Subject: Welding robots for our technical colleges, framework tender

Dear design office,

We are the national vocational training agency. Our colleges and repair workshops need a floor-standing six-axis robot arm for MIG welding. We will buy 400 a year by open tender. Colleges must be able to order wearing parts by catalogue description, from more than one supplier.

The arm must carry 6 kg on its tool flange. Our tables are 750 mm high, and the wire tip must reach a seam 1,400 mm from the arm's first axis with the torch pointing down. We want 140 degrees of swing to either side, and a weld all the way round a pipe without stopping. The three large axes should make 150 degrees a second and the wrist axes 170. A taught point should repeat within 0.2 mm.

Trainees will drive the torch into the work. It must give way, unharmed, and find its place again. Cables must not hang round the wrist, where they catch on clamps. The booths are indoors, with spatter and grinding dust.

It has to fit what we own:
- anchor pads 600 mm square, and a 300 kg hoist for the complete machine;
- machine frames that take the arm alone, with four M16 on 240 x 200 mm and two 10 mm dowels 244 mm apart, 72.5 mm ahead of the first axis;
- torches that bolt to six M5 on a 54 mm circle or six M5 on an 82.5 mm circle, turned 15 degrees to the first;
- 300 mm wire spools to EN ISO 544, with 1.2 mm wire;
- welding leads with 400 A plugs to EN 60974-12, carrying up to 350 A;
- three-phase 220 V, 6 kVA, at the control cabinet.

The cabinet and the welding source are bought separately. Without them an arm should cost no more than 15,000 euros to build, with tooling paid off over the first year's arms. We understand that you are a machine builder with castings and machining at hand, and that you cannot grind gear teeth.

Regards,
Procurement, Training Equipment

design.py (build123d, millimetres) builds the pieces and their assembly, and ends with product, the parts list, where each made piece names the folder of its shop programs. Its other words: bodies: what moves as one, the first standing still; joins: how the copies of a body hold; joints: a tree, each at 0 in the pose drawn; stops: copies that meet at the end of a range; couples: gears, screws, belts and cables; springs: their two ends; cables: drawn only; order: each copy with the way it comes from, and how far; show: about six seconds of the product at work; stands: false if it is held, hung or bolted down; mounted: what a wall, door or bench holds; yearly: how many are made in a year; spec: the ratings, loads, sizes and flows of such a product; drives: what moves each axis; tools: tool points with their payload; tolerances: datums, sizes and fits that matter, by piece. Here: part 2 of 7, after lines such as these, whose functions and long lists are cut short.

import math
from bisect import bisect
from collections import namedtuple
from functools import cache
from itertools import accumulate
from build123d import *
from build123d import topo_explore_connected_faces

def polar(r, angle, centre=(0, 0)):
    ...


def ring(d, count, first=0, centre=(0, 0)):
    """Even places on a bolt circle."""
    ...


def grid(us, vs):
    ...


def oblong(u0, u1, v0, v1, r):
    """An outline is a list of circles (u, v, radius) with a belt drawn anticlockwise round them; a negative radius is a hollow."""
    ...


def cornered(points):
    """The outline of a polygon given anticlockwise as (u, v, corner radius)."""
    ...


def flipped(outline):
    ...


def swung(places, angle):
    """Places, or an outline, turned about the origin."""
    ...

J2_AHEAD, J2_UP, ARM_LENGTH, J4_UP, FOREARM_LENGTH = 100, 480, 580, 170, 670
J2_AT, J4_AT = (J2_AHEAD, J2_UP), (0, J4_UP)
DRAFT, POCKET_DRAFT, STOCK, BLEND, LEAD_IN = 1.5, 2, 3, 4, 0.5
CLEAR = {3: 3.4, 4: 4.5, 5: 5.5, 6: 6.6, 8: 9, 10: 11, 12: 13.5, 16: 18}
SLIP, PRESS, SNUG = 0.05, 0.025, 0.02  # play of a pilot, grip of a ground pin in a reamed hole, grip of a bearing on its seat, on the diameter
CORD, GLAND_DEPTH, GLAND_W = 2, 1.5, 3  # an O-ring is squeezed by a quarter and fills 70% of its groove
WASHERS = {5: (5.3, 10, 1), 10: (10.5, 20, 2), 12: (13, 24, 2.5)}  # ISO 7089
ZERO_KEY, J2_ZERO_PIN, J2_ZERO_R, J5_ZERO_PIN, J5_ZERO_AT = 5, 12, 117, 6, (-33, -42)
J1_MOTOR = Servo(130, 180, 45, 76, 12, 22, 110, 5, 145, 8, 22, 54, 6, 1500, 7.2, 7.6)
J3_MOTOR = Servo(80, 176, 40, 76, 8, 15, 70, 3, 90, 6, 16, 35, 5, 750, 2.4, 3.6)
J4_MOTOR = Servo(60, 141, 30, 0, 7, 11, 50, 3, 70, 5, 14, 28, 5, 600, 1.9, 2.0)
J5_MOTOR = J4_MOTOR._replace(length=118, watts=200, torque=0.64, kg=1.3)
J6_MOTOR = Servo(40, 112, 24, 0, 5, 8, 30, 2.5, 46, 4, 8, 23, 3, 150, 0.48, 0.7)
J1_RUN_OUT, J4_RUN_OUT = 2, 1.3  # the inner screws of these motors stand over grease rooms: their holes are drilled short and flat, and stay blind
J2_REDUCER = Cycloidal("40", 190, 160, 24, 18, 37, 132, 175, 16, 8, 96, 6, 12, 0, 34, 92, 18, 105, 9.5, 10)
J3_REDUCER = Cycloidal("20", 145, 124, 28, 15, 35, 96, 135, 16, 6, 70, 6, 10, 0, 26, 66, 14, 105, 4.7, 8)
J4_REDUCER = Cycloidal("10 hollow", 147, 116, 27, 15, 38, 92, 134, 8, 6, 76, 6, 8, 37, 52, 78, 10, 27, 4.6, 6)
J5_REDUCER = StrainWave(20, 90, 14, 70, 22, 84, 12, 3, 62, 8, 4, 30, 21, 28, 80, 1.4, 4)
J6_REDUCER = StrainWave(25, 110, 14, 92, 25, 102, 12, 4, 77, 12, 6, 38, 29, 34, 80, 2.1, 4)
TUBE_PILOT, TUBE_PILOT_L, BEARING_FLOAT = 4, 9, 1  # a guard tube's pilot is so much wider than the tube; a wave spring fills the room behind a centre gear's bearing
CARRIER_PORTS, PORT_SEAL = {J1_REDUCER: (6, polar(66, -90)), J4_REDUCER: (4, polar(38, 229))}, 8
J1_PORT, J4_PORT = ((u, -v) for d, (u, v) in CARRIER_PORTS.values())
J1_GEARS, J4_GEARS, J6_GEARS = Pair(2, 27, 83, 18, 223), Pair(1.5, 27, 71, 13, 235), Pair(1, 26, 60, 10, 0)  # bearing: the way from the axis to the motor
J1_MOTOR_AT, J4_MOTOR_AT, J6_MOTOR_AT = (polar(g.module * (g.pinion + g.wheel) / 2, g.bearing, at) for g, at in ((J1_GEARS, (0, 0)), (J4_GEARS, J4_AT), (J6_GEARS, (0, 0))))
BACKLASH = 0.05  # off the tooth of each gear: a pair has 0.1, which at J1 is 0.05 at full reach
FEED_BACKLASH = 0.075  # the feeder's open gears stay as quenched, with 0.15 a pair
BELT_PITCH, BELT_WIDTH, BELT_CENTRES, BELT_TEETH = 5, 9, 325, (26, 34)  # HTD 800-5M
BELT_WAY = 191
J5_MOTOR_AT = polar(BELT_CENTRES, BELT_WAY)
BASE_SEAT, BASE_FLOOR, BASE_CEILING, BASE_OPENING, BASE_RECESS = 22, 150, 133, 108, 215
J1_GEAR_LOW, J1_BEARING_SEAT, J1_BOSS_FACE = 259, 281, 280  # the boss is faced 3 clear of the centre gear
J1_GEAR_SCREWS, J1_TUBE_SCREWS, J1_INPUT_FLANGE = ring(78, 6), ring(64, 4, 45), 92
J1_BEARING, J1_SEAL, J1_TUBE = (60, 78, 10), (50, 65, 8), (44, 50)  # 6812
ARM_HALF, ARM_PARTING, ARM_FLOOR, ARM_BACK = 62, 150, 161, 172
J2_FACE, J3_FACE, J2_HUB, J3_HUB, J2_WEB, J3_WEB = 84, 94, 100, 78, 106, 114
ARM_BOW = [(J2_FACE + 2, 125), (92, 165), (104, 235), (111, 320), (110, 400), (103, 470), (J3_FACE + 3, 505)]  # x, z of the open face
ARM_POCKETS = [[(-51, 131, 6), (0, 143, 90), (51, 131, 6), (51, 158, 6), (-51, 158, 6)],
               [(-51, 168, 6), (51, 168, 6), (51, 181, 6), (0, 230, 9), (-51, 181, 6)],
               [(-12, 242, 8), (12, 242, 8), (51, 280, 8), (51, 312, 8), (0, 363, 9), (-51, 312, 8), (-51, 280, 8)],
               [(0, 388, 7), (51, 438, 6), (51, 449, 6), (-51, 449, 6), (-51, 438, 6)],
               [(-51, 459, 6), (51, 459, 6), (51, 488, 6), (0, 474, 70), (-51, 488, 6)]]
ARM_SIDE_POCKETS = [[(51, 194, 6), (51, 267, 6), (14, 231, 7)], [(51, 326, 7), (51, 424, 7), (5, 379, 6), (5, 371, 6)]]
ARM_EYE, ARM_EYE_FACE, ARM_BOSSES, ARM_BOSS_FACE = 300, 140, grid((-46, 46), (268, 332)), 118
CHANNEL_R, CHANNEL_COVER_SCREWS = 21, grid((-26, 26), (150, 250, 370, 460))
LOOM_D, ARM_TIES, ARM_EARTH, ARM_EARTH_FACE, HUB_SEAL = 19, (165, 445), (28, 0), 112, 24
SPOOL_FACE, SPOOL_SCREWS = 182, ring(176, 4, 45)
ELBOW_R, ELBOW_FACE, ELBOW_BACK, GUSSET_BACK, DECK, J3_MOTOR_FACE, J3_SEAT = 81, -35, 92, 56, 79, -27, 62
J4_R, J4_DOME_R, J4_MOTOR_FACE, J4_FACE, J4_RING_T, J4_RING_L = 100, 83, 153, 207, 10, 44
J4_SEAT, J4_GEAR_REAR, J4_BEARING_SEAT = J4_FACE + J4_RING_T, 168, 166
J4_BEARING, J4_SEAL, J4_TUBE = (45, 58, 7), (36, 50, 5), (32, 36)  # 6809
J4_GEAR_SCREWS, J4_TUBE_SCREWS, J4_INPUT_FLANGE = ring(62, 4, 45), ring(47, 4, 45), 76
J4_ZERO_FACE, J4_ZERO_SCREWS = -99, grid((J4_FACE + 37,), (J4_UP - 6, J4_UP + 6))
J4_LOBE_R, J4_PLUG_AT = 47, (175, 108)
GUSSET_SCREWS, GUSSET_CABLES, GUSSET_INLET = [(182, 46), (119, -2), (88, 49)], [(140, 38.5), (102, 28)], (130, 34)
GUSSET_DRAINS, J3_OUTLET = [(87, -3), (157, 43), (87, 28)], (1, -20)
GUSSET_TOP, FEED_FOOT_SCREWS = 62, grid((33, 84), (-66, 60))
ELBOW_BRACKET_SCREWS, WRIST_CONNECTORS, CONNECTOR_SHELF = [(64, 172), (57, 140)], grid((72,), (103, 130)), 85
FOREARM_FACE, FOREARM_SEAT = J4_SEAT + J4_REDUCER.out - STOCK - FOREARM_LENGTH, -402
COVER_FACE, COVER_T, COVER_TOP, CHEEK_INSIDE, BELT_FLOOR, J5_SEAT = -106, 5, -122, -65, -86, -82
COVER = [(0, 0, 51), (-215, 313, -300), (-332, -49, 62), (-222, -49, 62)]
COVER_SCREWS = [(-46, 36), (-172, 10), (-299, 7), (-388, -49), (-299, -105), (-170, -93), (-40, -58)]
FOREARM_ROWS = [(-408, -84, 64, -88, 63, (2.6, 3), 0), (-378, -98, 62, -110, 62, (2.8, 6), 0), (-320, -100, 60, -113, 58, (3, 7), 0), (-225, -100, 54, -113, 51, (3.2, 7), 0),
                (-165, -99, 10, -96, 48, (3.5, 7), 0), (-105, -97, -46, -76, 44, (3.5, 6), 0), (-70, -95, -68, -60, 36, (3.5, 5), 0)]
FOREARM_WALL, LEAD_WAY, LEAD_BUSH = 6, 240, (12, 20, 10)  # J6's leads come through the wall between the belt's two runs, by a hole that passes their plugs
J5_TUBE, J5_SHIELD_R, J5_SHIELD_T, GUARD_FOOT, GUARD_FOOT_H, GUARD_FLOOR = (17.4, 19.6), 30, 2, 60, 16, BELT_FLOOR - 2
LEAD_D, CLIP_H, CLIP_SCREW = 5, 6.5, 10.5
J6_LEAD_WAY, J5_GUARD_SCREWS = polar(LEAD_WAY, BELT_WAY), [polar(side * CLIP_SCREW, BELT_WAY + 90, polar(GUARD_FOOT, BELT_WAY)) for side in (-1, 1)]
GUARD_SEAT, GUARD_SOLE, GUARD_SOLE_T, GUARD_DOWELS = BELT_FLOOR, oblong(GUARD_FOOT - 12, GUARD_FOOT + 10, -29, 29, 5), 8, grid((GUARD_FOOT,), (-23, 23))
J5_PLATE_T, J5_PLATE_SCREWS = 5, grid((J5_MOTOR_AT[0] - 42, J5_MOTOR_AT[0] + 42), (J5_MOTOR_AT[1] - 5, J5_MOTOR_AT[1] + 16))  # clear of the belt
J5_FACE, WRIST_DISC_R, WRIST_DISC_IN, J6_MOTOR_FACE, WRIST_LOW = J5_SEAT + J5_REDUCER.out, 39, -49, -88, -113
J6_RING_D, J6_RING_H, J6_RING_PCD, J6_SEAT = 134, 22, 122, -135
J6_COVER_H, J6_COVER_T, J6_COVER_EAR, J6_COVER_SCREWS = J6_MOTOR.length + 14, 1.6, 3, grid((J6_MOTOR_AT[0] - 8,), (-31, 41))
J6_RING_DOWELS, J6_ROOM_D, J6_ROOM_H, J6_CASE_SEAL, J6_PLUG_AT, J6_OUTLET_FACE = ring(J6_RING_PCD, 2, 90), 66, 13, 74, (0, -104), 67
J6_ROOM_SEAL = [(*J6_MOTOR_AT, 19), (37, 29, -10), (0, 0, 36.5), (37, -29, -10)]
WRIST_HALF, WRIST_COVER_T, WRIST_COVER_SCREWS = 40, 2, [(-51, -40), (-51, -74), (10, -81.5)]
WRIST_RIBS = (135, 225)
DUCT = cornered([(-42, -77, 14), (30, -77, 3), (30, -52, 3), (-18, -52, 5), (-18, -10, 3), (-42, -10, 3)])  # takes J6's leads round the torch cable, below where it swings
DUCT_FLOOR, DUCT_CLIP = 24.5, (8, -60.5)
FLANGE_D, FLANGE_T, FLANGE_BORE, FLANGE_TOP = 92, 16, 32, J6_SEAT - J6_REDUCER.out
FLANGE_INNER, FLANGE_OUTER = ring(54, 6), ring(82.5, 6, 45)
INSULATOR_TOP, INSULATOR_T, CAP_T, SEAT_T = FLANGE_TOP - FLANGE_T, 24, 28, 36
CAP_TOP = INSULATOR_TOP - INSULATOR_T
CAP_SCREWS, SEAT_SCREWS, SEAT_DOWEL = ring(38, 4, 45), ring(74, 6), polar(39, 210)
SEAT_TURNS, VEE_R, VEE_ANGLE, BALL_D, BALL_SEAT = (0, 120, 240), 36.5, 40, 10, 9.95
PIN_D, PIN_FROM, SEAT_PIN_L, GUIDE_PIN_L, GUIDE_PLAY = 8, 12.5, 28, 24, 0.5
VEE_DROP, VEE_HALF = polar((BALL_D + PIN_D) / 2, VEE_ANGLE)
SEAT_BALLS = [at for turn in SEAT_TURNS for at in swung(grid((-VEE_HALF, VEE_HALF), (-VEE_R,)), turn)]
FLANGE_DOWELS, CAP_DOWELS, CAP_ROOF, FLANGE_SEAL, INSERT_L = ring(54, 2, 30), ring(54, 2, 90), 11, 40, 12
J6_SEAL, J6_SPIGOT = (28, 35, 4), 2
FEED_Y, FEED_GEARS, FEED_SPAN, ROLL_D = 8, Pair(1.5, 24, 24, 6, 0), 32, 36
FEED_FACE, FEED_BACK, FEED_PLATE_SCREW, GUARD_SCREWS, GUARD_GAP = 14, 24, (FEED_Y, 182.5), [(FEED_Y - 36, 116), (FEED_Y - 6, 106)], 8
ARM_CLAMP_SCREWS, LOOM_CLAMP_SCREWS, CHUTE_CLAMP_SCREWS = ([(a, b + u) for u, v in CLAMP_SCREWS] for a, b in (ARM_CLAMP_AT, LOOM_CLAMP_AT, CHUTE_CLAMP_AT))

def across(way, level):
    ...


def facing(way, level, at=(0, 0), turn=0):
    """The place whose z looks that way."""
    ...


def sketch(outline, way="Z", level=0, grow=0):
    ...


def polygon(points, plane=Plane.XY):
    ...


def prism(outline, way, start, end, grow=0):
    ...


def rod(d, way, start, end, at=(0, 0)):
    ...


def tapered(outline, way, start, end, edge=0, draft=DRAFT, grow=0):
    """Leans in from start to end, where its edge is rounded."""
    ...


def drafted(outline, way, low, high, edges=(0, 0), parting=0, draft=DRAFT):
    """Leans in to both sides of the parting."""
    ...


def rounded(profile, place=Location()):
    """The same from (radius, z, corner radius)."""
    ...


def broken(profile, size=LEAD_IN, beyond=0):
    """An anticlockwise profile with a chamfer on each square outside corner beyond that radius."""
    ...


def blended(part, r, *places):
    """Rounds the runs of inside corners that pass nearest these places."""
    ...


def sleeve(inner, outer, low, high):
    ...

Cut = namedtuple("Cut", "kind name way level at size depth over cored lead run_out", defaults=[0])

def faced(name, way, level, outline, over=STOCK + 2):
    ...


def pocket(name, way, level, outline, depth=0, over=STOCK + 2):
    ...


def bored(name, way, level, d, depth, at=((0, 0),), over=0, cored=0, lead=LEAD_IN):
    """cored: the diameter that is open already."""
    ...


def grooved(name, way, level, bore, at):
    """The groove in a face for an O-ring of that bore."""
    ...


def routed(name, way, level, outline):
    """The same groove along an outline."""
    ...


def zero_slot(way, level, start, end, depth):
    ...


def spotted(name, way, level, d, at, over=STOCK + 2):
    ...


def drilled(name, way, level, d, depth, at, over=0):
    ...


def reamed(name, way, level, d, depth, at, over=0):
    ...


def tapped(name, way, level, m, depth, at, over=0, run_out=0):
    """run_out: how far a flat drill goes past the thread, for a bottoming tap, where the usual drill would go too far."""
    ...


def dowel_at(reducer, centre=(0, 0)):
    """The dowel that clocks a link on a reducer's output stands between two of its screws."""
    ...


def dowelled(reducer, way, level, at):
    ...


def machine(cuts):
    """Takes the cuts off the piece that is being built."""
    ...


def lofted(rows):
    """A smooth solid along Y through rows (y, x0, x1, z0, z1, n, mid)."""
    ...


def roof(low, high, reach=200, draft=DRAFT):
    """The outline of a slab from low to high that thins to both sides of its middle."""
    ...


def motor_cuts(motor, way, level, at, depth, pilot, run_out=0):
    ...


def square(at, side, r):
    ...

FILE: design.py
@cache
def arm_outside():
    """The lower arm before its pockets, drawn to both sides of a plane near its back."""
    side = [(ARM_HALF + 180, 162, -180), (ARM_HALF + 100, 492, -100)]
    outline = [(0, 0, J2_HUB + 1), *side, (0, ARM_LENGTH, J3_HUB + 1), *flipped(side)]
    with BuildPart() as p:
        add(drafted(outline, "X", J2_FACE - STOCK, ARM_BACK, (0, 17), ARM_PARTING, 1.2))
        with BuildSketch(Plane.XZ):
            with BuildLine():
                Spline(*ARM_BOW)
                Polyline(ARM_BOW[-1], (J3_FACE - STOCK, ARM_BOW[-1][1] + 3), (J3_FACE - STOCK, 700), (60, 700), (60, 104), (J2_FACE - STOCK, 104), (ARM_BOW[0][0], 107), ARM_BOW[0])
            make_face()
        extrude(amount=120, both=True, mode=Mode.SUBTRACT)
        add(tapered([(0, ARM_LENGTH, J3_HUB - 3)], "X", 110, J3_FACE - STOCK - 0.5))
        add(tapered(cornered([(-44, 98, 3), (44, 98, 3), (52, 118, 3), (0, 134, 110), (-52, 118, 3)]), "X", 95, J2_FACE - 1, draft=8))
        add([tapered(outline, "X", 110, x, draft=8) for outline, x in ((oblong(-18, 18, 112, 138, 6), J2_FACE - 2), (oblong(-18, 18, 482, 502, 6), J3_FACE))])
        add([tapered([(*at, 11)], "X", ARM_BACK - 18, SPOOL_FACE + STOCK, draft=3) for at in SPOOL_SCREWS])
        add(prism([(ARM_BACK + 1, 0, CHANNEL_R)], "Z", -J2_HUB - 10, ARM_LENGTH - 40), mode=Mode.SUBTRACT)
    return p.part


@cache
def arm_pockets():
    """What is left open between the ribs."""
    outlines = [cornered(points) for points in ARM_POCKETS + ARM_SIDE_POCKETS] + [flipped(cornered(points)) for points in ARM_SIDE_POCKETS]
    with BuildPart() as p:
        add([tapered(outline, "X", 78, ARM_FLOOR, 3, 1.2, grow=0.8) for outline in outlines])
        add(prism([(ARM_BACK + 1, 0, CHANNEL_R + 8)], "Z", 100, 520), mode=Mode.SUBTRACT)
        add(tapered(oblong(-28, 28, ARM_EYE - 25, ARM_EYE + 23, 4), "X", ARM_BACK, ARM_EYE_FACE, draft=3), mode=Mode.SUBTRACT)
        add([tapered([(*at, 9)], "X", ARM_BACK, ARM_BOSS_FACE) for at in ARM_BOSSES], mode=Mode.SUBTRACT)
    return p.part


@cache
def arm_rooms():
    """The hollows in the back of both hubs; a boss in the lower one takes the earth screw."""
    lower, upper = (tapered([(0, z, r)], "X", ARM_BACK + 20, floor + STOCK, 6, POCKET_DRAFT) for z, r, floor in ((0, 77, J2_WEB), (ARM_LENGTH, 60, J3_WEB)))
    return [lower - tapered([(*ARM_EARTH, 7.5)], "X", J2_WEB, ARM_EARTH_FACE + STOCK, draft=3), upper]


def hub_cuts(reducer, z, face, web):
    """Screws of class 10.9 on hard washers: at J2, 58 kN each press the casting with 190 MPa and hold 2500 N m by friction, more than an emergency stop's 2080."""
    screws = ring(reducer.out_pcd, reducer.out_n, 30, (0, z))
    return [bored("pilot for the carrier", "-X", face, reducer.pilot, STOCK, [(0, z)]),
            drilled("carrier screws", "-X", face + STOCK, CLEAR[reducer.out_m], web - face + 2, screws),
            spotted("seats of the carrier screws", "+X", web, WASHERS[reducer.out_m][1] + 1, screws),
            dowelled(reducer, "-X", face + STOCK, dowel_at(reducer, (0, z))),
            grooved("O-ring round the grease port", "-X", face + STOCK, HUB_SEAL, (0, z)),
            tapped("grease port", "-X", face + STOCK, 16, web - face + 2, [(0, z)])]


ARM_CUTS = [
    faced("J2 face", "-X", J2_FACE, [(0, 0, J2_HUB + 45)]),
    faced("J3 face", "-X", J3_FACE, [(0, ARM_LENGTH, J3_HUB + 34)]),
    *hub_cuts(J2_REDUCER, 0, J2_FACE, J2_WEB),
    *hub_cuts(J3_REDUCER, ARM_LENGTH, J3_FACE, J3_WEB),
    reamed("zero pin hole", "-X", J2_FACE, J2_ZERO_PIN, 14, [(0, J2_ZERO_R)]),
    zero_slot("-X", J3_FACE, (0, ARM_LENGTH - J3_HUB - 24), (0, ARM_LENGTH - J3_HUB - 3), 3),
    bored("eye", "-X", ARM_EYE_FACE, 26, 22, [(0, ARM_EYE)]),
    tapped("threads under the eye", "-X", ARM_EYE_FACE, 4, 8, grid((-17, 17), (ARM_EYE - 17,))),
    spotted("accessory bosses", "-X", ARM_BOSS_FACE, 9, ARM_BOSSES, over=14),
    tapped("accessory threads", "-X", ARM_BOSS_FACE, 5, 10, ARM_BOSSES),
    spotted("earth boss", "+X", ARM_EARTH_FACE, 17, [ARM_EARTH]),
    tapped("earth screw", "+X", ARM_EARTH_FACE, 6, 13, [ARM_EARTH]),
    spotted("spool bosses", "+X", SPOOL_FACE, 26, SPOOL_SCREWS),
    tapped("spool bracket screws", "+X", SPOOL_FACE, 8, 17, SPOOL_SCREWS),
    tapped("harness cover screws", "+X", ARM_BACK, 4, 8, CHANNEL_COVER_SCREWS),
    tapped("hose clamp screws", "+X", ARM_BACK, 5, 13, ARM_CLAMP_SCREWS),
]


def make_lower_arm():
    with BuildPart() as p:
        add(arm_outside())
        add(arm_pockets(), mode=Mode.SUBTRACT)
        add(arm_rooms(), mode=Mode.SUBTRACT)
        machine(ARM_CUTS)
    return p.part


GUSSET_COVER = cornered([(54, -56, 2), (214, 60, 2), (54, 56, 2)])


@cache
def elbow_outside():
    """Drawn to both sides of the plane through J4 and along the arm."""
    barrel = [(0, 0, ELBOW_R), (62, DECK - 3, 8), (-ELBOW_R + 8, DECK - 3, 8)]
    gusset = [(0, 0, ELBOW_R + 0.3), (232, GUSSET_TOP, 6), (-ELBOW_R + 8, GUSSET_TOP - 8, 8.3)]
    dome = [(0, J4_MOTOR_FACE - STOCK, 0), (J4_DOME_R - 4, J4_MOTOR_FACE - STOCK, 18), (J4_DOME_R, 182, 4), (J4_R, 190, 6), (J4_R, J4_FACE + STOCK, 0), (0, J4_FACE + STOCK, 0)]
    with BuildPart() as p:
        add(drafted(gusset, "X", ELBOW_FACE, GUSSET_BACK, (4, 4)))
        add(drafted(barrel, "X", -8, ELBOW_BACK + STOCK))
        add(rounded(dome, facing("+Y", 0, J4_AT)))
        add(tapered([(*J4_MOTOR_AT, J4_LOBE_R + 1.5), (-10, J4_UP - 25, 56)], "Y", 200, J4_MOTOR_FACE - STOCK - 0.5, 6, 2))
        add(drafted(oblong(156, 208, 50, 110, 6), "X", ELBOW_FACE + 2, 42, (4, 4)))
        add([tapered([(*polar(66, middle - 32), 6), (0, 0, 71), (*polar(66, middle + 32), 6)], "X", ELBOW_FACE - 1, ELBOW_FACE + 18, 3, 3) for middle in (180, 270)], mode=Mode.SUBTRACT)
        add(tapered(oblong(-ELBOW_R - 6, -60, -26, 16, 4), "X", 70, ELBOW_BACK + STOCK))
        add(tapered(oblong(-ELBOW_R - 1.5, -60, 4, 54, 2), "X", 0, 62))
    return blended(p.part, BLEND, (GUSSET_BACK, 75, 20))


@cache
def elbow_rooms():
    """The reducer room of J3, the gear room of J4, and the cable room in the gusset."""
    flange, body = J3_REDUCER.flange_d / 2 - STOCK, J3_REDUCER.body_d / 2 - STOCK
    reducer = rounded([(0, -45, 0), (22, -45, 0), (22, -14, 3), (38, -14, 4), (40, -6, 3), (50, -4, 6), (50, 22, 3), (body, 26, 3), (body, J3_SEAT + STOCK, 0), (flange, J3_SEAT + STOCK, 0), (flange, 105, 0), (0, 105, 0)], facing("+X", 0))
    with BuildPart() as gears:
        add(rounded([(0, 140, 0), (21, 140, 0), (21, J4_BEARING_SEAT, 0), (57.5, J4_BEARING_SEAT, 1), (57.5, 185, 1), (55, 188, 0), (55, 220, 0), (0, 220, 0)], facing("+Y", 0, J4_AT)))
        add(rounded([(0, 140, 0), (21, 140, 0), (21, 163, 0), (28, 163, 2), (28, 190, 3), (0, 190, 0)], facing("+Y", 0, J4_MOTOR_AT)))
    cables = tapered(cornered([(76, -24, 6), (180, 50, 6), (76, 50, 6)]), "X", ELBOW_FACE - 10, GUSSET_BACK - 10, 3, 1) - rod(16, "X", ELBOW_FACE - 20, ELBOW_FACE + 18, GUSSET_SCREWS[2])
    return reducer, gears.part, cables


ELBOW_CUTS = [
    drilled("drains", "+X", GUSSET_BACK, 9, 12, GUSSET_DRAINS),
    faced("J3 face", "+X", ELBOW_BACK, oblong(-ELBOW_R - 10, ELBOW_R + 2, -ELBOW_R - 2, DECK + 8, 2)),
    bored("recess for the J3 flange", "+X", ELBOW_BACK, J3_REDUCER.flange_d + 1, ELBOW_BACK - J3_SEAT, cored=J3_REDUCER.body_d - 6),
    bored("pilot for the J3 case", "+X", J3_SEAT, J3_REDUCER.body_d, J3_REDUCER.rear + 1, cored=J3_REDUCER.body_d - 6, lead=1),
    tapped("J3 case screws", "+X", J3_SEAT, 6, 12, ring(J3_REDUCER.case_pcd, J3_REDUCER.case_n)),
    zero_slot("+X", ELBOW_BACK, (-ELBOW_R - 10, 0), (-ELBOW_R, 0), 4),
    drilled("harness inlet", "+X", GUSSET_BACK, 25, 14, [GUSSET_INLET]),
    pocket("J3 motor seat", "-X", J3_MOTOR_FACE, square((0, 0), 86, 6), over=10),
    *motor_cuts(J3_MOTOR, "-X", J3_MOTOR_FACE, (0, 0), 14, 4),
    tapped("gusset cover screws", "-X", ELBOW_FACE, 4, 9, GUSSET_SCREWS),
    spotted("grease plug's seat", "-X", J4_MOTOR_AT[0] - J4_LOBE_R + 2, 14, [J4_PLUG_AT]),
    tapped("grease port", "-X", J4_MOTOR_AT[0] - J4_LOBE_R + 2, 10, 19, [J4_PLUG_AT]),
    faced("feeder deck", "+Z", DECK, oblong(-20, 108, -96, 84, 11), over=8),
    tapped("feed motor screws", "+Z", DECK, 5, 10, FEED_FOOT_SCREWS),
    drilled("J3 grease way", "+Z", DECK, 8.5, 38, [J3_OUTLET]),
    tapped("J3 grease outlet", "+Z", DECK, 10, 13, [J3_OUTLET]),
    bored("J4 face", "+Y", J4_FACE, 2 * J4_R + 2, 0, [J4_AT], over=36, cored=108),
    bored("pilot for the J4 case", "+Y", J4_FACE, J4_REDUCER.body_d, J4_REDUCER.rear - J4_RING_T + 3, [J4_AT], cored=108, lead=1),
    tapped("J4 case screws", "+Y", J4_FACE, 6, 12, ring(J4_REDUCER.case_pcd, J4_REDUCER.case_n, 32.5, J4_AT)),
    bored("centre gear's bearing", "+Y", J4_BEARING_SEAT, J4_BEARING[1], J4_BEARING[2] + BEARING_FLOAT, [J4_AT], cored=42),
    pocket("J4 motor face", "-Y", J4_MOTOR_FACE, [(*J4_AT, 76), (*J4_MOTOR_AT, 41)]),
    bored("guard tube's seal", "-Y", J4_MOTOR_FACE, J4_SEAL[1], 6, [J4_AT], cored=42),
    *motor_cuts(J4_MOTOR, "-Y", J4_MOTOR_FACE, J4_MOTOR_AT, 10, 12, J4_RUN_OUT),
    tapped("bracket screws", "-Y", J4_MOTOR_FACE, 6, 11, ELBOW_BRACKET_SCREWS),
]


def make_elbow_housing():
    with BuildPart() as p:
        add(elbow_outside())
        add(list(elbow_rooms()), mode=Mode.SUBTRACT)
        machine(ELBOW_CUTS)
    return p.part


def scoop(grow=0, corner=30, edge=14):
    """The trough that the torch cable rises from."""
    return tapered(oblong(-46 - grow, 110, -262 - grow, 0, corner), "Z", 70, -46 - grow, edge, POCKET_DRAFT)


@cache
def forearm_outside():
    """Drawn up and down from the plane of J4 and J5."""
    face = FOREARM_FACE - STOCK
    with BuildPart() as cheek:
        extrude(sketch(COVER, "X", COVER_FACE - STOCK), CHEEK_INSIDE - COVER_FACE + STOCK + 1)
        fillet(cheek.faces().sort_by(Axis.X)[-1].edges(), 5)
        extrude(polygon([(x, z) for z, x in roof(-130, CHEEK_INSIDE + 0.5)], Plane.XZ), 500, both=True, mode=Mode.INTERSECT)
    with BuildPart() as p:
        add(lofted(FOREARM_ROWS))
        add(scoop(), mode=Mode.SUBTRACT)
        add(cheek.part)
        add(rounded([(0, face, 0), (J4_R, face, 0), (J4_R, face + 17, 7), (56, face + 34, 0), (0, face + 34, 0)], facing("+Y", 0)))
    return p.part


@cache
def forearm_room():
    """The motor room, the belt room under the cover, the ways between them, and hollows in the flange and the cheek."""
    wall, (y, z) = FOREARM_WALL, J5_MOTOR_AT
    rows = [(at, x0 + wall, x1 - wall * lean, z0 + wall * lean, z1 - wall, n, mid) for (at, x0, x1, z0, z1, n, mid), lean in zip(FOREARM_ROWS[:5], (1.8, 1.1, 1, 1.15, 1.4))]
    with BuildPart() as motor:
        add(lofted([(FOREARM_SEAT + STOCK, *rows[0][1:]), *rows[1:]]))
        add(scoop(wall, 14, 8), mode=Mode.SUBTRACT)
        split(bisect_by=across("X", BELT_FLOOR + 9))
    with BuildPart() as p:
        add(motor.part)
        add(tapered(COVER, "X", COVER_FACE - 10, BELT_FLOOR - 2, 2, POCKET_DRAFT, grow=-10.5))
        extrude(sketch(square((y, z), 70, 6), "X", COVER_FACE), 40)
        add(rod(J5_REDUCER.out_d - 4, "X", COVER_FACE, -55))
        add(rod(52, "Y", FOREARM_FACE - 10, -380))
        add(rod(91, "Y", -290, -225))
        add(rounded([(53, -10, 0), (90, -10, 0), (88, 10, 5), (55, 10, 5)], facing("+Y", FOREARM_FACE)))
        add(tapered(cornered([(-158, -76, 10), (-72, -54, 10), (-72, 18, 10), (-158, 2, 10)]), "X", COVER_FACE, CHEEK_INSIDE - 14, 4, POCKET_DRAFT))
    return p.part


FOREARM_CUTS = [
    faced("J4 face", "-Y", FOREARM_FACE, [(0, 0, J4_R + 1)]),
    bored("pilot for the carrier", "-Y", FOREARM_FACE, J4_REDUCER.pilot, STOCK, cored=52),
    bored("cable way", "-Y", FOREARM_FACE + STOCK, 58, 18, cored=52, lead=0),
    Cut("back", "seat of the carrier screws", "+Y", FOREARM_SEAT, [(0, 0)], 94, 0, 6, 58, 0),
    drilled("carrier screws", "-Y", FOREARM_FACE + STOCK, CLEAR[8], 14, ring(J4_REDUCER.out_pcd, J4_REDUCER.out_n, 30)),
    dowelled(J4_REDUCER, "-Y", FOREARM_FACE + STOCK, dowel_at(J4_REDUCER)),
    grooved("O-ring round the grease port", "-Y", FOREARM_FACE + STOCK, PORT_SEAL, J4_PORT),
    tapped("grease inlet, reached from the trough", "-Y", FOREARM_FACE + STOCK, 5, FOREARM_SEAT - FOREARM_FACE - STOCK + 1, [J4_PORT]),
    faced("cover face", "-X", COVER_FACE, oblong(-396, 53, -113, 53, 2)),
    bored("recess for the J5 flange", "-X", COVER_FACE, J5_REDUCER.flange_d, J5_SEAT - COVER_FACE, cored=J5_REDUCER.out_d - 4),
    bored("way for the J5 output", "-X", J5_SEAT, J5_REDUCER.out_d + 2, 22, cored=J5_REDUCER.out_d - 4),
    tapped("J5 case screws", "-X", J5_SEAT, 3, 8, ring(J5_REDUCER.case_pcd, J5_REDUCER.case_n)),
    pocket("seat of the motor plate", "-X", BELT_FLOOR, oblong(J5_MOTOR_AT[0] - 52, J5_MOTOR_AT[0] + 52, J5_MOTOR_AT[1] - 36, J5_MOTOR_AT[1] + 36, 18), over=20),
    tapped("motor plate screws", "-X", BELT_FLOOR, 5, 10, J5_PLATE_SCREWS),
    drilled("way for the J6 leads", "-X", GUARD_FLOOR, LEAD_BUSH[1], 14, [J6_LEAD_WAY]),
    pocket("seat of the guard tube", "-X", GUARD_SEAT, swung([(u, v, r + 2) for u, v, r in GUARD_SOLE], BELT_WAY), over=4),
    tapped("guard tube screws", "-X", GUARD_SEAT, 4, 13, J5_GUARD_SCREWS),
    reamed("guard tube dowels", "-X", GUARD_SEAT, 4, 6, swung(GUARD_DOWELS, BELT_WAY)),
    reamed("zero pin hole", "-X", GUARD_FLOOR, J5_ZERO_PIN, CHEEK_INSIDE - GUARD_FLOOR + 1, [J5_ZERO_AT]),
    zero_slot("-X", -J4_R, (FOREARM_FACE - 4, 0), (FOREARM_FACE + 7, 0), 2),
    tapped("cover screws", "-X", COVER_FACE, 4, 9, COVER_SCREWS),
]


def make_forearm():
    with BuildPart() as p:
        add(forearm_outside())
        add(forearm_room(), mode=Mode.SUBTRACT)
        machine(FOREARM_CUTS)
    return p.part


@cache
def cover_outside():
    """Drawn outward from its rim."""
    rim = COVER_FACE - COVER_T
    with BuildPart() as p:
        add(tapered(COVER, "X", COVER_FACE + 2, rim, 2, 3))
        add(tapered(COVER, "X", rim, COVER_TOP, 5, 12, grow=-11))
    return blended(p.part, 2, (rim, 40, 0))


def cover_room():
    return tapered(COVER, "X", COVER_FACE + 3, COVER_TOP + 4, 2, 8, grow=-14)


COVER_CUTS = [
    faced("joint face", "+X", COVER_FACE, oblong(-396, 53, -113, 53, 2)),
    drilled("screw holes", "+X", COVER_FACE, CLEAR[4], COVER_T + 1, COVER_SCREWS),
    pocket("room for the guard tube and the J6 leads", "+X", COVER_TOP + 4, [(*polar(u, BELT_WAY), 18) for u in (0, 45)], 1.5, over=2),
]


def make_forearm_cover():
    with BuildPart() as p:
        add(cover_outside())
        add(cover_room(), mode=Mode.SUBTRACT)
        machine(COVER_CUTS)
    return p.part


@cache
def wrist_outside():
    """Drawn to both sides of the plane through J5 and J6."""
    low, face = WRIST_LOW - STOCK, J5_FACE - 2
    body = cornered([(face + 1, -90, 5), (18, -90, 5), (18, -46, 7), (-34, -46, 10), (WRIST_DISC_IN + 2, -8, 4), (face + 1, -8, 4)])
    with BuildPart() as p:
        add(drafted(body, "Y", -WRIST_HALF, WRIST_HALF, (3, 3), draft=1.2))
        add(tapered(DUCT, "Y", WRIST_HALF + 1, DUCT_FLOOR, draft=POCKET_DRAFT, grow=0.5), mode=Mode.SUBTRACT)
        add(rod(2 * WRIST_DISC_R, "X", face - STOCK, WRIST_DISC_IN + STOCK))
        add(rounded([(0, low, 0), (J6_RING_D / 2 - 1, low, 0), (J6_RING_D / 2 - 1, -105, 3), (50, -101, 3), (46, -86, 4), (0, -86, 0)]))
        add(drafted(oblong(10, 69, low + 0.2, J6_MOTOR_FACE + STOCK, 4), "Y", -38, 47, (3, 3)) & tapered([(0, 0, 73)], "Z", -120, -80))
        add(drafted(oblong(-70, -40, low + 1, -92, 4), "Y", -11, 11, (3, 3)))
        add([prism(cornered([(40, -108, 1), (65, -108, 1), (65, -103, 2), (50, -88, 2), (40, -88, 1)]), "Y", -2.5, 2.5).rotate(Axis.Z, turn) for turn in WRIST_RIBS])
        add(prism(cornered([(-22, -107, 1), (22, -107, 1), (38, -88, 1), (-38, -88, 1)]), "X", -58, -30) & drafted(oblong(-52, -34, -112, -84, 2), "Y", -WRIST_HALF, WRIST_HALF))
    return p.part


WRIST_RING_SCREWS = ring(J6_RING_PCD, 8, 22.5)
WRIST_CUTS = [
    faced("J6 face", "-Z", WRIST_LOW, [(0, 0, 74)]),
    bored("gear room", "-Z", WRIST_LOW, J6_ROOM_D, J6_ROOM_H),
    bored("pinion room and motor pilot", "-Z", WRIST_LOW, J6_MOTOR.pilot, J6_MOTOR_FACE - WRIST_LOW + STOCK + 1, [J6_MOTOR_AT]),
    bored("cable way", "-Z", WRIST_LOW + J6_ROOM_H, J6_SEAL[0], 60),
    routed("O-ring round the gear room", "-Z", WRIST_LOW, J6_ROOM_SEAL),
    tapped("ring screws", "-Z", WRIST_LOW, 4, 12, WRIST_RING_SCREWS),
    reamed("ring dowels", "-Z", WRIST_LOW, 4, 11, J6_RING_DOWELS),
    pocket("J6 motor seat", "+Z", J6_MOTOR_FACE, oblong(19, 82, -46, 56, 8), over=6),
    *motor_cuts(J6_MOTOR, "+Z", J6_MOTOR_FACE, J6_MOTOR_AT, 8.5, 0)[1:],
    tapped("motor cover screws", "+Z", J6_MOTOR_FACE, 4, 9, J6_COVER_SCREWS),
    faced("J5 face", "-X", J5_FACE - 2, [(0, 0, WRIST_DISC_R + 4)]),
    bored("pilot for the J5 output", "-X", J5_FACE - 2, J5_REDUCER.out_d, 2),
    bored("way for the guard tube", "-X", J5_FACE, J5_REDUCER.bore - 0.5, 18),
    dowelled(J5_REDUCER, "-X", J5_FACE, dowel_at(J5_REDUCER)),
    reamed("zero pin hole", "-X", J5_FACE - 1, J5_ZERO_PIN, 9, [J5_ZERO_AT]),
    drilled("J5 output screws", "-X", J5_FACE, CLEAR[4], 30, ring(J5_REDUCER.out_pcd, J5_REDUCER.out_n, 22.5)),
    spotted("seats of the output screws", "+X", WRIST_DISC_IN, 9, ring(J5_REDUCER.out_pcd, J5_REDUCER.out_n, 22.5), over=14),
    tapped("grease port", "-X", -70, 8, 10, [J6_PLUG_AT]),
    drilled("grease way", "-X", -70, 6.8, 40, [J6_PLUG_AT]),
    spotted("grease outlet's seat", "+X", J6_OUTLET_FACE, 12, [J6_PLUG_AT], over=3),
    tapped("grease outlet", "+X", J6_OUTLET_FACE, 6, 10, [J6_PLUG_AT]),
    spotted("lightening hole", "+Y", -30, 20, [(-28, -63)], over=DUCT_FLOOR + 31),
    tapped("lead clip screw", "+Y", DUCT_FLOOR, 4, 7, [(DUCT_CLIP[0], DUCT_CLIP[1] - CLIP_SCREW)]),
    tapped("cover screws", "+Y", WRIST_HALF, 3, 7, WRIST_COVER_SCREWS),
]


def make_wrist_body():
    with BuildPart() as p:
        add(wrist_outside())
        machine(WRIST_CUTS)
    return p.part


# ================================================================ gears and pulleys
def involute(module, teeth, backlash):
    """A spur gear's outline at 20 degrees, with a tooth on +X."""
    pitch = module * teeth / 2
    base, root, tip = pitch * math.cos(math.radians(20)), pitch - 1.25 * module, pitch + module
    unwound = lambda r: math.degrees(math.tan(a := math.acos(min(base / r, 1))) - a)
    half = lambda r: 90 / teeth - math.degrees(backlash / 2 / pitch) + unwound(pitch) - unwound(r)
    radii = [root + (tip - root) * k / 5 for k in range(6)]
    tooth = [Edge.make_spline([Vector(polar(r, side * half(r))) for r in radii]) for side in (-1, 1)]
    tooth += [Edge.make_line(polar(tip, -half(tip)), polar(tip, half(tip))), Edge.make_line(polar(root, half(root)), polar(root, 360 / teeth - half(root)))]
    return Face(Wire([edge.rotate(Axis.Z, 360 * k / teeth) for k in range(teeth) for edge in tooth]))


def tip_r(module, teeth):
    return module * (teeth + 2) / 2

def keyway(shaft, key):
    """Width, and depth from the axis, to DIN 6885."""
    return key + SLIP, round(shaft / 2 + 0.45 * key + 0.1, 1)


Gear = namedtuple("Gear", "module teeth width profile bore key cuts backlash", defaults=[BACKLASH])


def pinion(pair, motor, hub_d, length):
    """Its teeth lie at the end of the motor's shaft, its hub against the shaft's shoulder."""
    tip, bore = tip_r(pair.module, pair.pinion), motor.shaft / 2
    profile = [(bore, 0), (tip, 0), (tip, pair.width), (hub_d / 2, pair.width), (hub_d / 2, length), (bore, length)]
    return Gear(pair.module, pair.pinion, pair.width, broken(profile, 0.3), motor.shaft, motor.key, [tapped("set screw", "+Y", hub_d / 2, min(motor.screw, motor.key), hub_d / 2 - bore + 2, [(0, (length + pair.width) / 2)], over=1)])


def centre_gear(pair, tube, bearing, shoulder, flange, screws, m):
    """Sits on the flange of the reducer's input, and runs in a bearing round the guard tube."""
    tip, bore, seat, w = tip_r(pair.module, pair.wheel), tube[1] / 2 + 1.5, (bearing[0] + SNUG) / 2, pair.width
    profile = [(bore, 2), (flange / 2, 2), (flange / 2, 0), (tip, 0), (tip, w), (seat + 2.5, w), (seat + 2.5, w + shoulder), (seat, w + shoulder), (seat, w + shoulder + bearing[2]), (bore, w + shoulder + bearing[2])]
    return Gear(pair.module, pair.wheel, w, broken(profile), 0, 0, [drilled("screw holes", "+Z", w, CLEAR[m], w, screws), spotted("counterbores", "+Z", w - m - 0.5, 1.5 * m + 2, screws, over=m + 0.5)])


def plain_gear(module, teeth, width, bore, key):
    return Gear(module, teeth, width, broken(sleeve(bore, 2 * tip_r(module, teeth), 0, width), 0.3), bore, key, [])


ROLL_HUB, ROLL_W, ROLL_PIN_D, ROLL_KEY, ROLL_SIDE = 18, 12, 10, (12.7, 0), FEED_FACE - 1 - FEED_GEARS.width
ROLL_BEARING, ROLL_JOURNAL = (ROLL_PIN_D + 0.03, 14, 14), ROLL_PIN_D - 0.01  # HK1014-2RS, sealed and greased, lies under the roll and runs on the hardened pin
ROLL_BORE = ROLL_BEARING[1] - PRESS  # a drawn cup is held and rounded by its bore
J1_PINION, J4_PINION, J6_PINION = pinion(J1_GEARS, J1_MOTOR, 38, 47), pinion(J4_GEARS, J4_MOTOR, 28, 24), pinion(J6_GEARS, J6_MOTOR, 18, 19.5)
J1_CENTRE_GEAR = centre_gear(J1_GEARS, J1_TUBE, J1_BEARING, J1_BEARING_SEAT - J1_GEAR_LOW - J1_GEARS.width, J1_INPUT_FLANGE, J1_GEAR_SCREWS, 6)
J4_CENTRE_GEAR = centre_gear(J4_GEARS, J4_TUBE, J4_BEARING, J4_GEAR_REAR - J4_BEARING_SEAT, J4_INPUT_FLANGE, J4_GEAR_SCREWS, 5)
# Nothing backs J6's input shaft but its own bearings, so its gear never goes under a press: it is heated to 200 C, slid over the key to the shoulder, and shrinks on
J6_CENTRE_GEAR = plain_gear(J6_GEARS.module, J6_GEARS.wheel, J6_GEARS.width, J6_REDUCER.shaft - 2 * PRESS, 4)
FEED_PINION = plain_gear(FEED_GEARS.module, FEED_GEARS.pinion, FEED_GEARS.width, 10, 3)._replace(backlash=FEED_BACKLASH)
ROLL_TIP, ROLL_SEAT = tip_r(FEED_GEARS.module, FEED_GEARS.wheel), FEED_FACE - 1 - ROLL_W / 2
ROLL_GEAR = Gear(FEED_GEARS.module, FEED_GEARS.wheel, FEED_GEARS.width,  # the roll slips over its hub and a driving pin, and is changed by hand
                 broken([(ROLL_BORE / 2, 0), (ROLL_TIP, 0), (ROLL_TIP, FEED_GEARS.width), (10.5, FEED_GEARS.width), (10.5, ROLL_SEAT), ((ROLL_HUB - SLIP) / 2, ROLL_SEAT),
                         ((ROLL_HUB - SLIP) / 2, ROLL_SEAT + ROLL_W), (ROLL_BORE / 2, ROLL_SEAT + ROLL_W)], 0.3), ROLL_BORE, 0,
                 [drilled("driving pin", "-Z", 0, 3.1, FEED_GEARS.width + 1, [ROLL_KEY])], FEED_BACKLASH)


def cut_keyway(bore, key, low, high):
    width, depth = keyway(bore, key)
    extrude(polygon([(0, -width / 2), (depth, -width / 2), (depth, width / 2), (0, width / 2)], Plane.XY.offset(low)), high - low, (0, 0, 1), mode=Mode.SUBTRACT)


def gear(size):
    top = max(z for r, z in size.profile)
    with BuildPart() as p:
        extrude(involute(size.module, size.teeth, size.backlash), top, (0, 0, 1))
        revolve(polygon(size.profile, Plane.XZ), Axis.Z, mode=Mode.INTERSECT)
        if size.key:
            cut_keyway(size.bore, size.key, 0, top)
        machine(size.cuts)
    return p.part


def make_j1_pinion():
    return gear(J1_PINION)


def make_j1_centre_gear():
    return gear(J1_CENTRE_GEAR)


def make_j4_pinion():
    return gear(J4_PINION)


def make_j4_centre_gear():
    return gear(J4_CENTRE_GEAR)


def make_j6_pinion():
    return gear(J6_PINION)


def make_j6_centre_gear():
    return gear(J6_CENTRE_GEAR)


def make_feed_pinion():
    return gear(FEED_PINION)


@cache
def make_roll_gear():
    return gear(ROLL_GEAR)


PULLEY_R = [round(teeth * BELT_PITCH / math.pi / 2 - 0.57, 2) for teeth in BELT_TEETH]
PULLEY_W, PULLEY_RIM, BELT_OUT = 10, 1.5, J5_SEAT - J5_REDUCER.tail
GROOVE_DEPTH, GROOVE_ROOT_R, GROOVE_TIP_R, GROOVE_FLANK = 2.16, 1.56, 0.48, 7  # the groove for an HTD 5M belt
MOTOR_PULLEY = broken([(J5_MOTOR.shaft / 2, -PULLEY_RIM), (PULLEY_R[0] + 3, -PULLEY_RIM), (PULLEY_R[0] + 3, 0), (PULLEY_R[0], 0), (PULLEY_R[0], PULLEY_W), (14, PULLEY_W), (14, 20), (J5_MOTOR.shaft / 2, 20)], 0.3)
WRIST_PULLEY = broken([(J5_REDUCER.shaft / 2, -PULLEY_RIM), (PULLEY_R[1] + 3, -PULLEY_RIM), (PULLEY_R[1] + 3, 0), (PULLEY_R[1], 0), (PULLEY_R[1], PULLEY_W), (J5_REDUCER.shaft / 2, PULLEY_W)], 0.3)
MOTOR_PULLEY_CUTS = [tapped("set screw", "+Y", 14, 5, 9, [(0, 15)], over=1)]
WRIST_PULLEY_CUTS = [tapped("set screw, sunk in a tooth gap", "-X", -PULLEY_R[1], 4, 13, [(0, PULLEY_W / 2)], over=1)]


def groove_side(r):
    """One side of the groove on +X: the root's centre, both ends of the flank, the tip radius's centre, and where that meets the rim."""
    root, along_flank, normal = Vector(r - GROOVE_DEPTH + GROOVE_ROOT_R, 0), Vector(polar(1, GROOVE_FLANK)), Vector(polar(1, GROOVE_FLANK + 90))
    start = root + normal * (GROOVE_ROOT_R + GROOVE_TIP_R)
    tip = start + along_flank * (math.sqrt((r - GROOVE_TIP_R) ** 2 - start.dot(normal) ** 2) - start.dot(along_flank))
    return root, root + normal * GROOVE_ROOT_R, tip - normal * GROOVE_TIP_R, tip, tip.normalized() * r


def groove(r):
    root, low, high, tip, rim = groove_side(r)
    outside = rim + Vector(1, 0)
    side = [Edge.make_tangent_arc((r - GROOVE_DEPTH, 0), (0, 1), low), Edge.make_line(low, high), Edge.make_tangent_arc(high, high - low, rim), Edge.make_line(rim, outside), Edge.make_line(outside, (outside.X, 0))]
    return Face(Wire(side + [edge.mirror(Plane.XZ) for edge in side]))


def pulley(profile, teeth, r, bore, key, cuts):
    gap = Solid.extrude(groove(r), (0, 0, PULLEY_W))
    with BuildPart() as p:
        revolve(polygon(profile, Plane.XZ), Axis.Z)
        with Locations(*(Rot(0, 0, 360 * k / teeth) for k in range(teeth))):
            add(gap, mode=Mode.SUBTRACT)
        cut_keyway(bore, key, -10, 30)
        machine(cuts)
    return p.part


def make_motor_pulley():
    return pulley(MOTOR_PULLEY, BELT_TEETH[0], PULLEY_R[0], J5_MOTOR.shaft, J5_MOTOR.key, MOTOR_PULLEY_CUTS)


def make_wrist_pulley():
    return pulley(WRIST_PULLEY, BELT_TEETH[1], PULLEY_R[1], J5_REDUCER.shaft, 4, WRIST_PULLEY_CUTS)


# ================================================================ turned pieces: profiles of (radius, z), and what is milled after
def lathed(profile, cuts=(), gland=None):
    with BuildPart() as p:
        revolve(polygon(profile, Plane.XZ), Axis.Z)
        if gland:
            revolve(polygon(gland, Plane.XZ), Axis.Z, mode=Mode.SUBTRACT)
        machine(cuts)
    return p.part


def guard_tube(tube, flange_d, length, pilot=0):
    r = tube[1] / 2
    foot = [(r + (pilot - SLIP) / 2, 0), (r + (pilot - SLIP) / 2, TUBE_PILOT_L), (r, TUBE_PILOT_L)] if pilot else [(r, 0)]
    return broken([(tube[0] / 2, -3), (flange_d / 2, -3), (flange_d / 2, 0), *foot, (r, length), (tube[0] / 2, length)])


def tube_seal(tube):
    """Bore of the O-ring on a guard tube's pilot."""
    return round(tube[1] + TUBE_PILOT - 2 * GLAND_DEPTH)


def tube_gland(tube):
    return sleeve(tube_seal(tube), tube[1] + TUBE_PILOT + 1, (TUBE_PILOT_L - GLAND_W) / 2, (TUBE_PILOT_L + GLAND_W) / 2)


J1_TUBE_FOOT, J4_TUBE_FOOT = BASE_FLOOR - 4, J4_SEAT + J4_REDUCER.out
J1_GUARD, J1_GUARD_CUTS = guard_tube(J1_TUBE, 76, 303 - J1_TUBE_FOOT, TUBE_PILOT), [drilled("screw holes", "-Z", -3, CLEAR[4], 4, J1_TUBE_SCREWS)]
J4_GUARD, J4_GUARD_CUTS = guard_tube(J4_TUBE, 56, J4_TUBE_FOOT - 150, TUBE_PILOT), [drilled("screw holes", "-Z", -3, CLEAR[3], 4, J4_TUBE_SCREWS)]
J6_GUARD_TOP = -46
J6_GUARD = guard_tube((24, J6_SEAL[0] - SLIP), 34, J6_GUARD_TOP - FLANGE_TOP + 8)  # retaining compound holds and seals it


def make_j1_guard_tube():
    return lathed(J1_GUARD, J1_GUARD_CUTS, tube_gland(J1_TUBE))


def make_j4_guard_tube():
    return lathed(J4_GUARD, J4_GUARD_CUTS, tube_gland(J4_TUBE))


J5_SHIELD_LOW = GUARD_FLOOR - BELT_OUT + 1
J5_SHIELD_TOP = J5_SHIELD_LOW + J5_SHIELD_T
J5_GUARD_CUTS = [reamed("dowel holes", "-Z", GUARD_FLOOR - GUARD_SEAT, 4, GUARD_SOLE_T + 1, GUARD_DOWELS)]


def make_j5_guard_tube():
    """Stands on its seat in the belt room, covers the pulley and lines the fast shaft; pushed aside, it meets the wrist body before that shaft"""
    (bore, outer), low, top, end, foot = (d / 2 for d in J5_TUBE), J5_SHIELD_LOW, J5_SHIELD_TOP, GUARD_FLOOR - WRIST_DISC_IN - STOCK, GUARD_FOOT
    ramp = [(20, low), (J5_SHIELD_R - 2, low), (J5_SHIELD_R + 3, 13), (foot - 7, 13), (foot - 7, GUARD_FOOT_H), (J5_SHIELD_R + 1, top), (20, top)]
    rib = [(-20, top - 1), (J5_SHIELD_R, top - 1), (foot - 7, GUARD_FOOT_H - 1), (foot - 7, GUARD_FOOT_H + 4), (J5_SHIELD_R + 2, top + 4), (-8, top + 4)]
    with BuildPart() as p:
        add(rounded([(bore, end, 0.5), (outer, end, 0.5), (outer, low, 0), (J5_SHIELD_R, low, 0), (J5_SHIELD_R, top, 1), (bore, top, 2.5)]))
        extrude(polygon(ramp, Plane.XZ), 14.5, both=True)
        for y in (-13, 13):
            extrude(polygon(rib, across("Y", y)), 1.5, both=True)
        extrude(sketch(oblong(foot - 9, foot + 7, -15, 15, 3)), GUARD_FOOT_H, (0, 0, 1))
        extrude(sketch(GUARD_SOLE, "Z", GUARD_FLOOR - GUARD_SEAT), GUARD_SOLE_T, (0, 0, 1))
        add(rod(7.5, "Z", GUARD_FOOT_H, GUARD_FOOT_H + CLIP_H, (foot, -CLIP_SCREW)))
        with Locations((foot, -CLIP_SCREW), (foot, CLIP_SCREW)):
            Hole(CLEAR[4] / 2)
        machine(J5_GUARD_CUTS)
    return p.part


def make_j6_guard_tube():
    return lathed(J6_GUARD)


J4_RING = broken([(J4_REDUCER.body_d / 2, 0), (J4_R, 0), (J4_R, J4_RING_L), (J4_R - 8, J4_RING_L), (J4_R - 8, J4_RING_T), (J4_REDUCER.body_d / 2, J4_RING_T)])
J4_RING_CUTS = [drilled("case screws", "-Z", 0, CLEAR[6], J4_RING_T + 1, ring(J4_REDUCER.case_pcd, J4_REDUCER.case_n, -32.5)),
                pocket("flat for the zero plate", "-X", J4_ZERO_FACE, oblong(-24, 24, 30, 56, 5), over=2),
                tapped("zero plate screws", "-X", J4_ZERO_FACE, 3, 8.5, [(z - J4_UP, y - J4_FACE) for y, z in J4_ZERO_SCREWS])]
J6_CASE_THREADS = ring(J6_REDUCER.case_pcd, J6_REDUCER.case_n)
J6_CASE_SCREWS = J6_CASE_THREADS[1:]  # none under the pinion, so that the gear room's floor is whole
J6_RING = broken([(J6_REDUCER.flange_d / 2, 0), (J6_RING_D / 2, 0), (J6_RING_D / 2, J6_RING_H), (J6_ROOM_D / 2, J6_RING_H), (J6_ROOM_D / 2, J6_REDUCER.flange), (J6_REDUCER.flange_d / 2, J6_REDUCER.flange)])
J6_RING_CUTS = [drilled("ring screws", "+Z", J6_RING_H, CLEAR[4], J6_RING_H + 1, WRIST_RING_SCREWS), drilled("J6 case screws", "+Z", J6_RING_H, CLEAR[4], 9, J6_CASE_SCREWS),
                spotted("counterbores", "+Z", J6_RING_H - 4.5, 7.5, J6_CASE_SCREWS, over=4.5), reamed("dowels", "+Z", J6_RING_H, 4, 7, J6_RING_DOWELS),
                grooved("reducer's O-ring", "-Z", J6_REDUCER.flange, J6_CASE_SEAL, (0, 0)),
                faced("zero flat", "-X", -J6_RING_D / 2 + 0.6, oblong(-12, 12, -1, J6_RING_H + 1, 1), over=2), zero_slot("-X", -J6_RING_D / 2 + 0.6, (0, -5), (0, 4), 1.5)]


def make_j4_ring():
    return lathed(J4_RING, J4_RING_CUTS)


def make_j6_ring():
    return lathed(J6_RING, J6_RING_CUTS)


FLANGE_SCREWS = ring(J6_REDUCER.out_pcd, J6_REDUCER.out_n)
J6_SEAL_LOW = FLANGE_T - J6_SPIGOT - J6_SEAL[2] - 0.2
TOOL_FLANGE = broken([(FLANGE_BORE / 2, 3), (22.5, 3), (22.5, 0), (FLANGE_D / 2, 0), (FLANGE_D / 2, FLANGE_T), (J6_SEAL[1] / 2, FLANGE_T), (J6_SEAL[1] / 2, J6_SEAL_LOW), (FLANGE_BORE / 2, J6_SEAL_LOW)])
TOOL_FLANGE_CUTS = [drilled("output screws", "-Z", 0, CLEAR[6], FLANGE_T + 1, FLANGE_SCREWS), spotted("counterbores", "-Z", 6.5, 11, FLANGE_SCREWS, over=6.5),
                    tapped("blind threads", "-Z", 0, 5, 8, FLANGE_INNER), tapped("through threads", "-Z", 0, 5, FLANGE_T + 1, FLANGE_OUTER),
                    reamed("dowel holes", "-Z", 0, 5, 8, FLANGE_DOWELS), tapped("cable sleeve threads", "-Z", 3, 3, 4.5, ring(38, 4)),
                    grooved("reducer's O-ring", "+Z", FLANGE_T, FLANGE_SEAL, (0, 0)), dowelled(J6_REDUCER, "+Z", FLANGE_T, (dowel_at(J6_REDUCER)[0], -dowel_at(J6_REDUCER)[1])),
                    zero_slot("-X", -FLANGE_D / 2, (0, FLANGE_T + 4), (0, FLANGE_T - 5), 1.5)]
INSULATOR = broken([(12, 0), (41, 0), (41, 14), (47, 14), (47, INSULATOR_T), (22.45, INSULATOR_T), (22.45, INSULATOR_T + 2.5), (12, INSULATOR_T + 2.5)])
INSULATOR_CUTS = [spotted("room for the screw heads", "-Z", 14, 11, FLANGE_OUTER, over=15),
                  *(pocket("slot for a flange screw", "-Z", 14, [(1.2 * x, 1.2 * y, CLEAR[5] / 2), (x, y, CLEAR[5] / 2)], 10.5, over=0.5) for x, y in FLANGE_OUTER),
                  tapped("steel inserts", "-Z", 0, 8, INSERT_L + 2, CAP_SCREWS), reamed("cap dowels", "-Z", 0, 5, 10.5, CAP_DOWELS), reamed("flange dowels", "+Z", INSULATOR_T, 5, 10, FLANGE_DOWELS)]
COLLISION_CAP = broken([(31, -3), (33.95, -3), (33.95, 0), (44, 0), (44, 20), (41, CAP_T), (12, CAP_T), (12, CAP_T - CAP_ROOF), (31, CAP_T - CAP_ROOF)])
COLLISION_CAP_CUTS = [drilled("cap screws", "+Z", CAP_T, CLEAR[5], CAP_ROOF, CAP_SCREWS), reamed("dowels", "+Z", CAP_T, 5, 7, CAP_DOWELS), tapped("seat screws", "-Z", 0, 4, 13, SEAT_SCREWS), reamed("seat dowel", "-Z", 0, 4, 7, [SEAT_DOWEL]),
                      spotted("counterbores", "-Z", CAP_T - CAP_ROOF / 2, 9.5, CAP_SCREWS, over=CAP_ROOF / 2)]
SEAT_LOW = CAP_TOP - CAP_T - SEAT_T
HOLDER_AT = SEAT_LOW + 8
HOLDER_R, HOLDER_T, HOLDER_L = 18, 12, 56
BALL_AT, WINDOW_FLOOR, SEAT_R, SEAT_ROUND = HOLDER_AT + HOLDER_T / 2 - VEE_DROP, 9, 46.5, 6
SEAT_CORNER = [(SEAT_R - SEAT_ROUND / 2, 0), (SEAT_R, SEAT_ROUND / 2)]  # roughed as a chamfer, then rounded
COLLISION_SEAT = broken([(22, -5), (31, -5), (31, 0), *SEAT_CORNER, (SEAT_R, 27), (44, SEAT_T), (34, SEAT_T), (34, SEAT_T - 3.5), (31, SEAT_T - 3.5), (31, WINDOW_FLOOR), (28, 6), (22, 6)])
SEAT_WINDOW = oblong(-VEE_HALF - 5.5, VEE_HALF + 5.5, -VEE_R - 5.5, -22, 5.5)
COLLISION_SEAT_CUTS = [drilled("seat screws", "-Z", 0, CLEAR[4], SEAT_T + 1, SEAT_SCREWS), spotted("counterbores", "-Z", 8, 8, SEAT_SCREWS, over=9),
                       *(pocket("window over a vee", "+Z", SEAT_T, swung(SEAT_WINDOW, turn), SEAT_T - WINDOW_FLOOR, over=1) for turn in SEAT_TURNS),
                       pocket("slot for the guide pin", "+Z", SEAT_T, [(0, y, PIN_D / 2 + GUIDE_PLAY) for y in (26, 38)], SEAT_T - WINDOW_FLOOR, over=1),
                       spotted("ball seats", "+Z", BALL_AT - SEAT_LOW - BALL_D / 2, BALL_SEAT, SEAT_BALLS, over=BALL_D), reamed("seat dowel", "+Z", SEAT_T, 4, 6, [SEAT_DOWEL])]
# The spring presses the pins into their vees with 370 N; the balls are pressed home with ten times that, so that they settle no further.
# A knock of 22 to 44 N at the tip tips the holder, by up to 7 degrees, and a push of 370 N lets it in by GIVE
SPRING_D, SPRING_WIRE, SPRING_COILS, SPRING_L, SPRING_FREE, GIVE = 58, 4.5, 2, CAP_TOP - CAP_ROOF - HOLDER_AT - HOLDER_T, 60, 8
HOLDER_RIM = 30.9
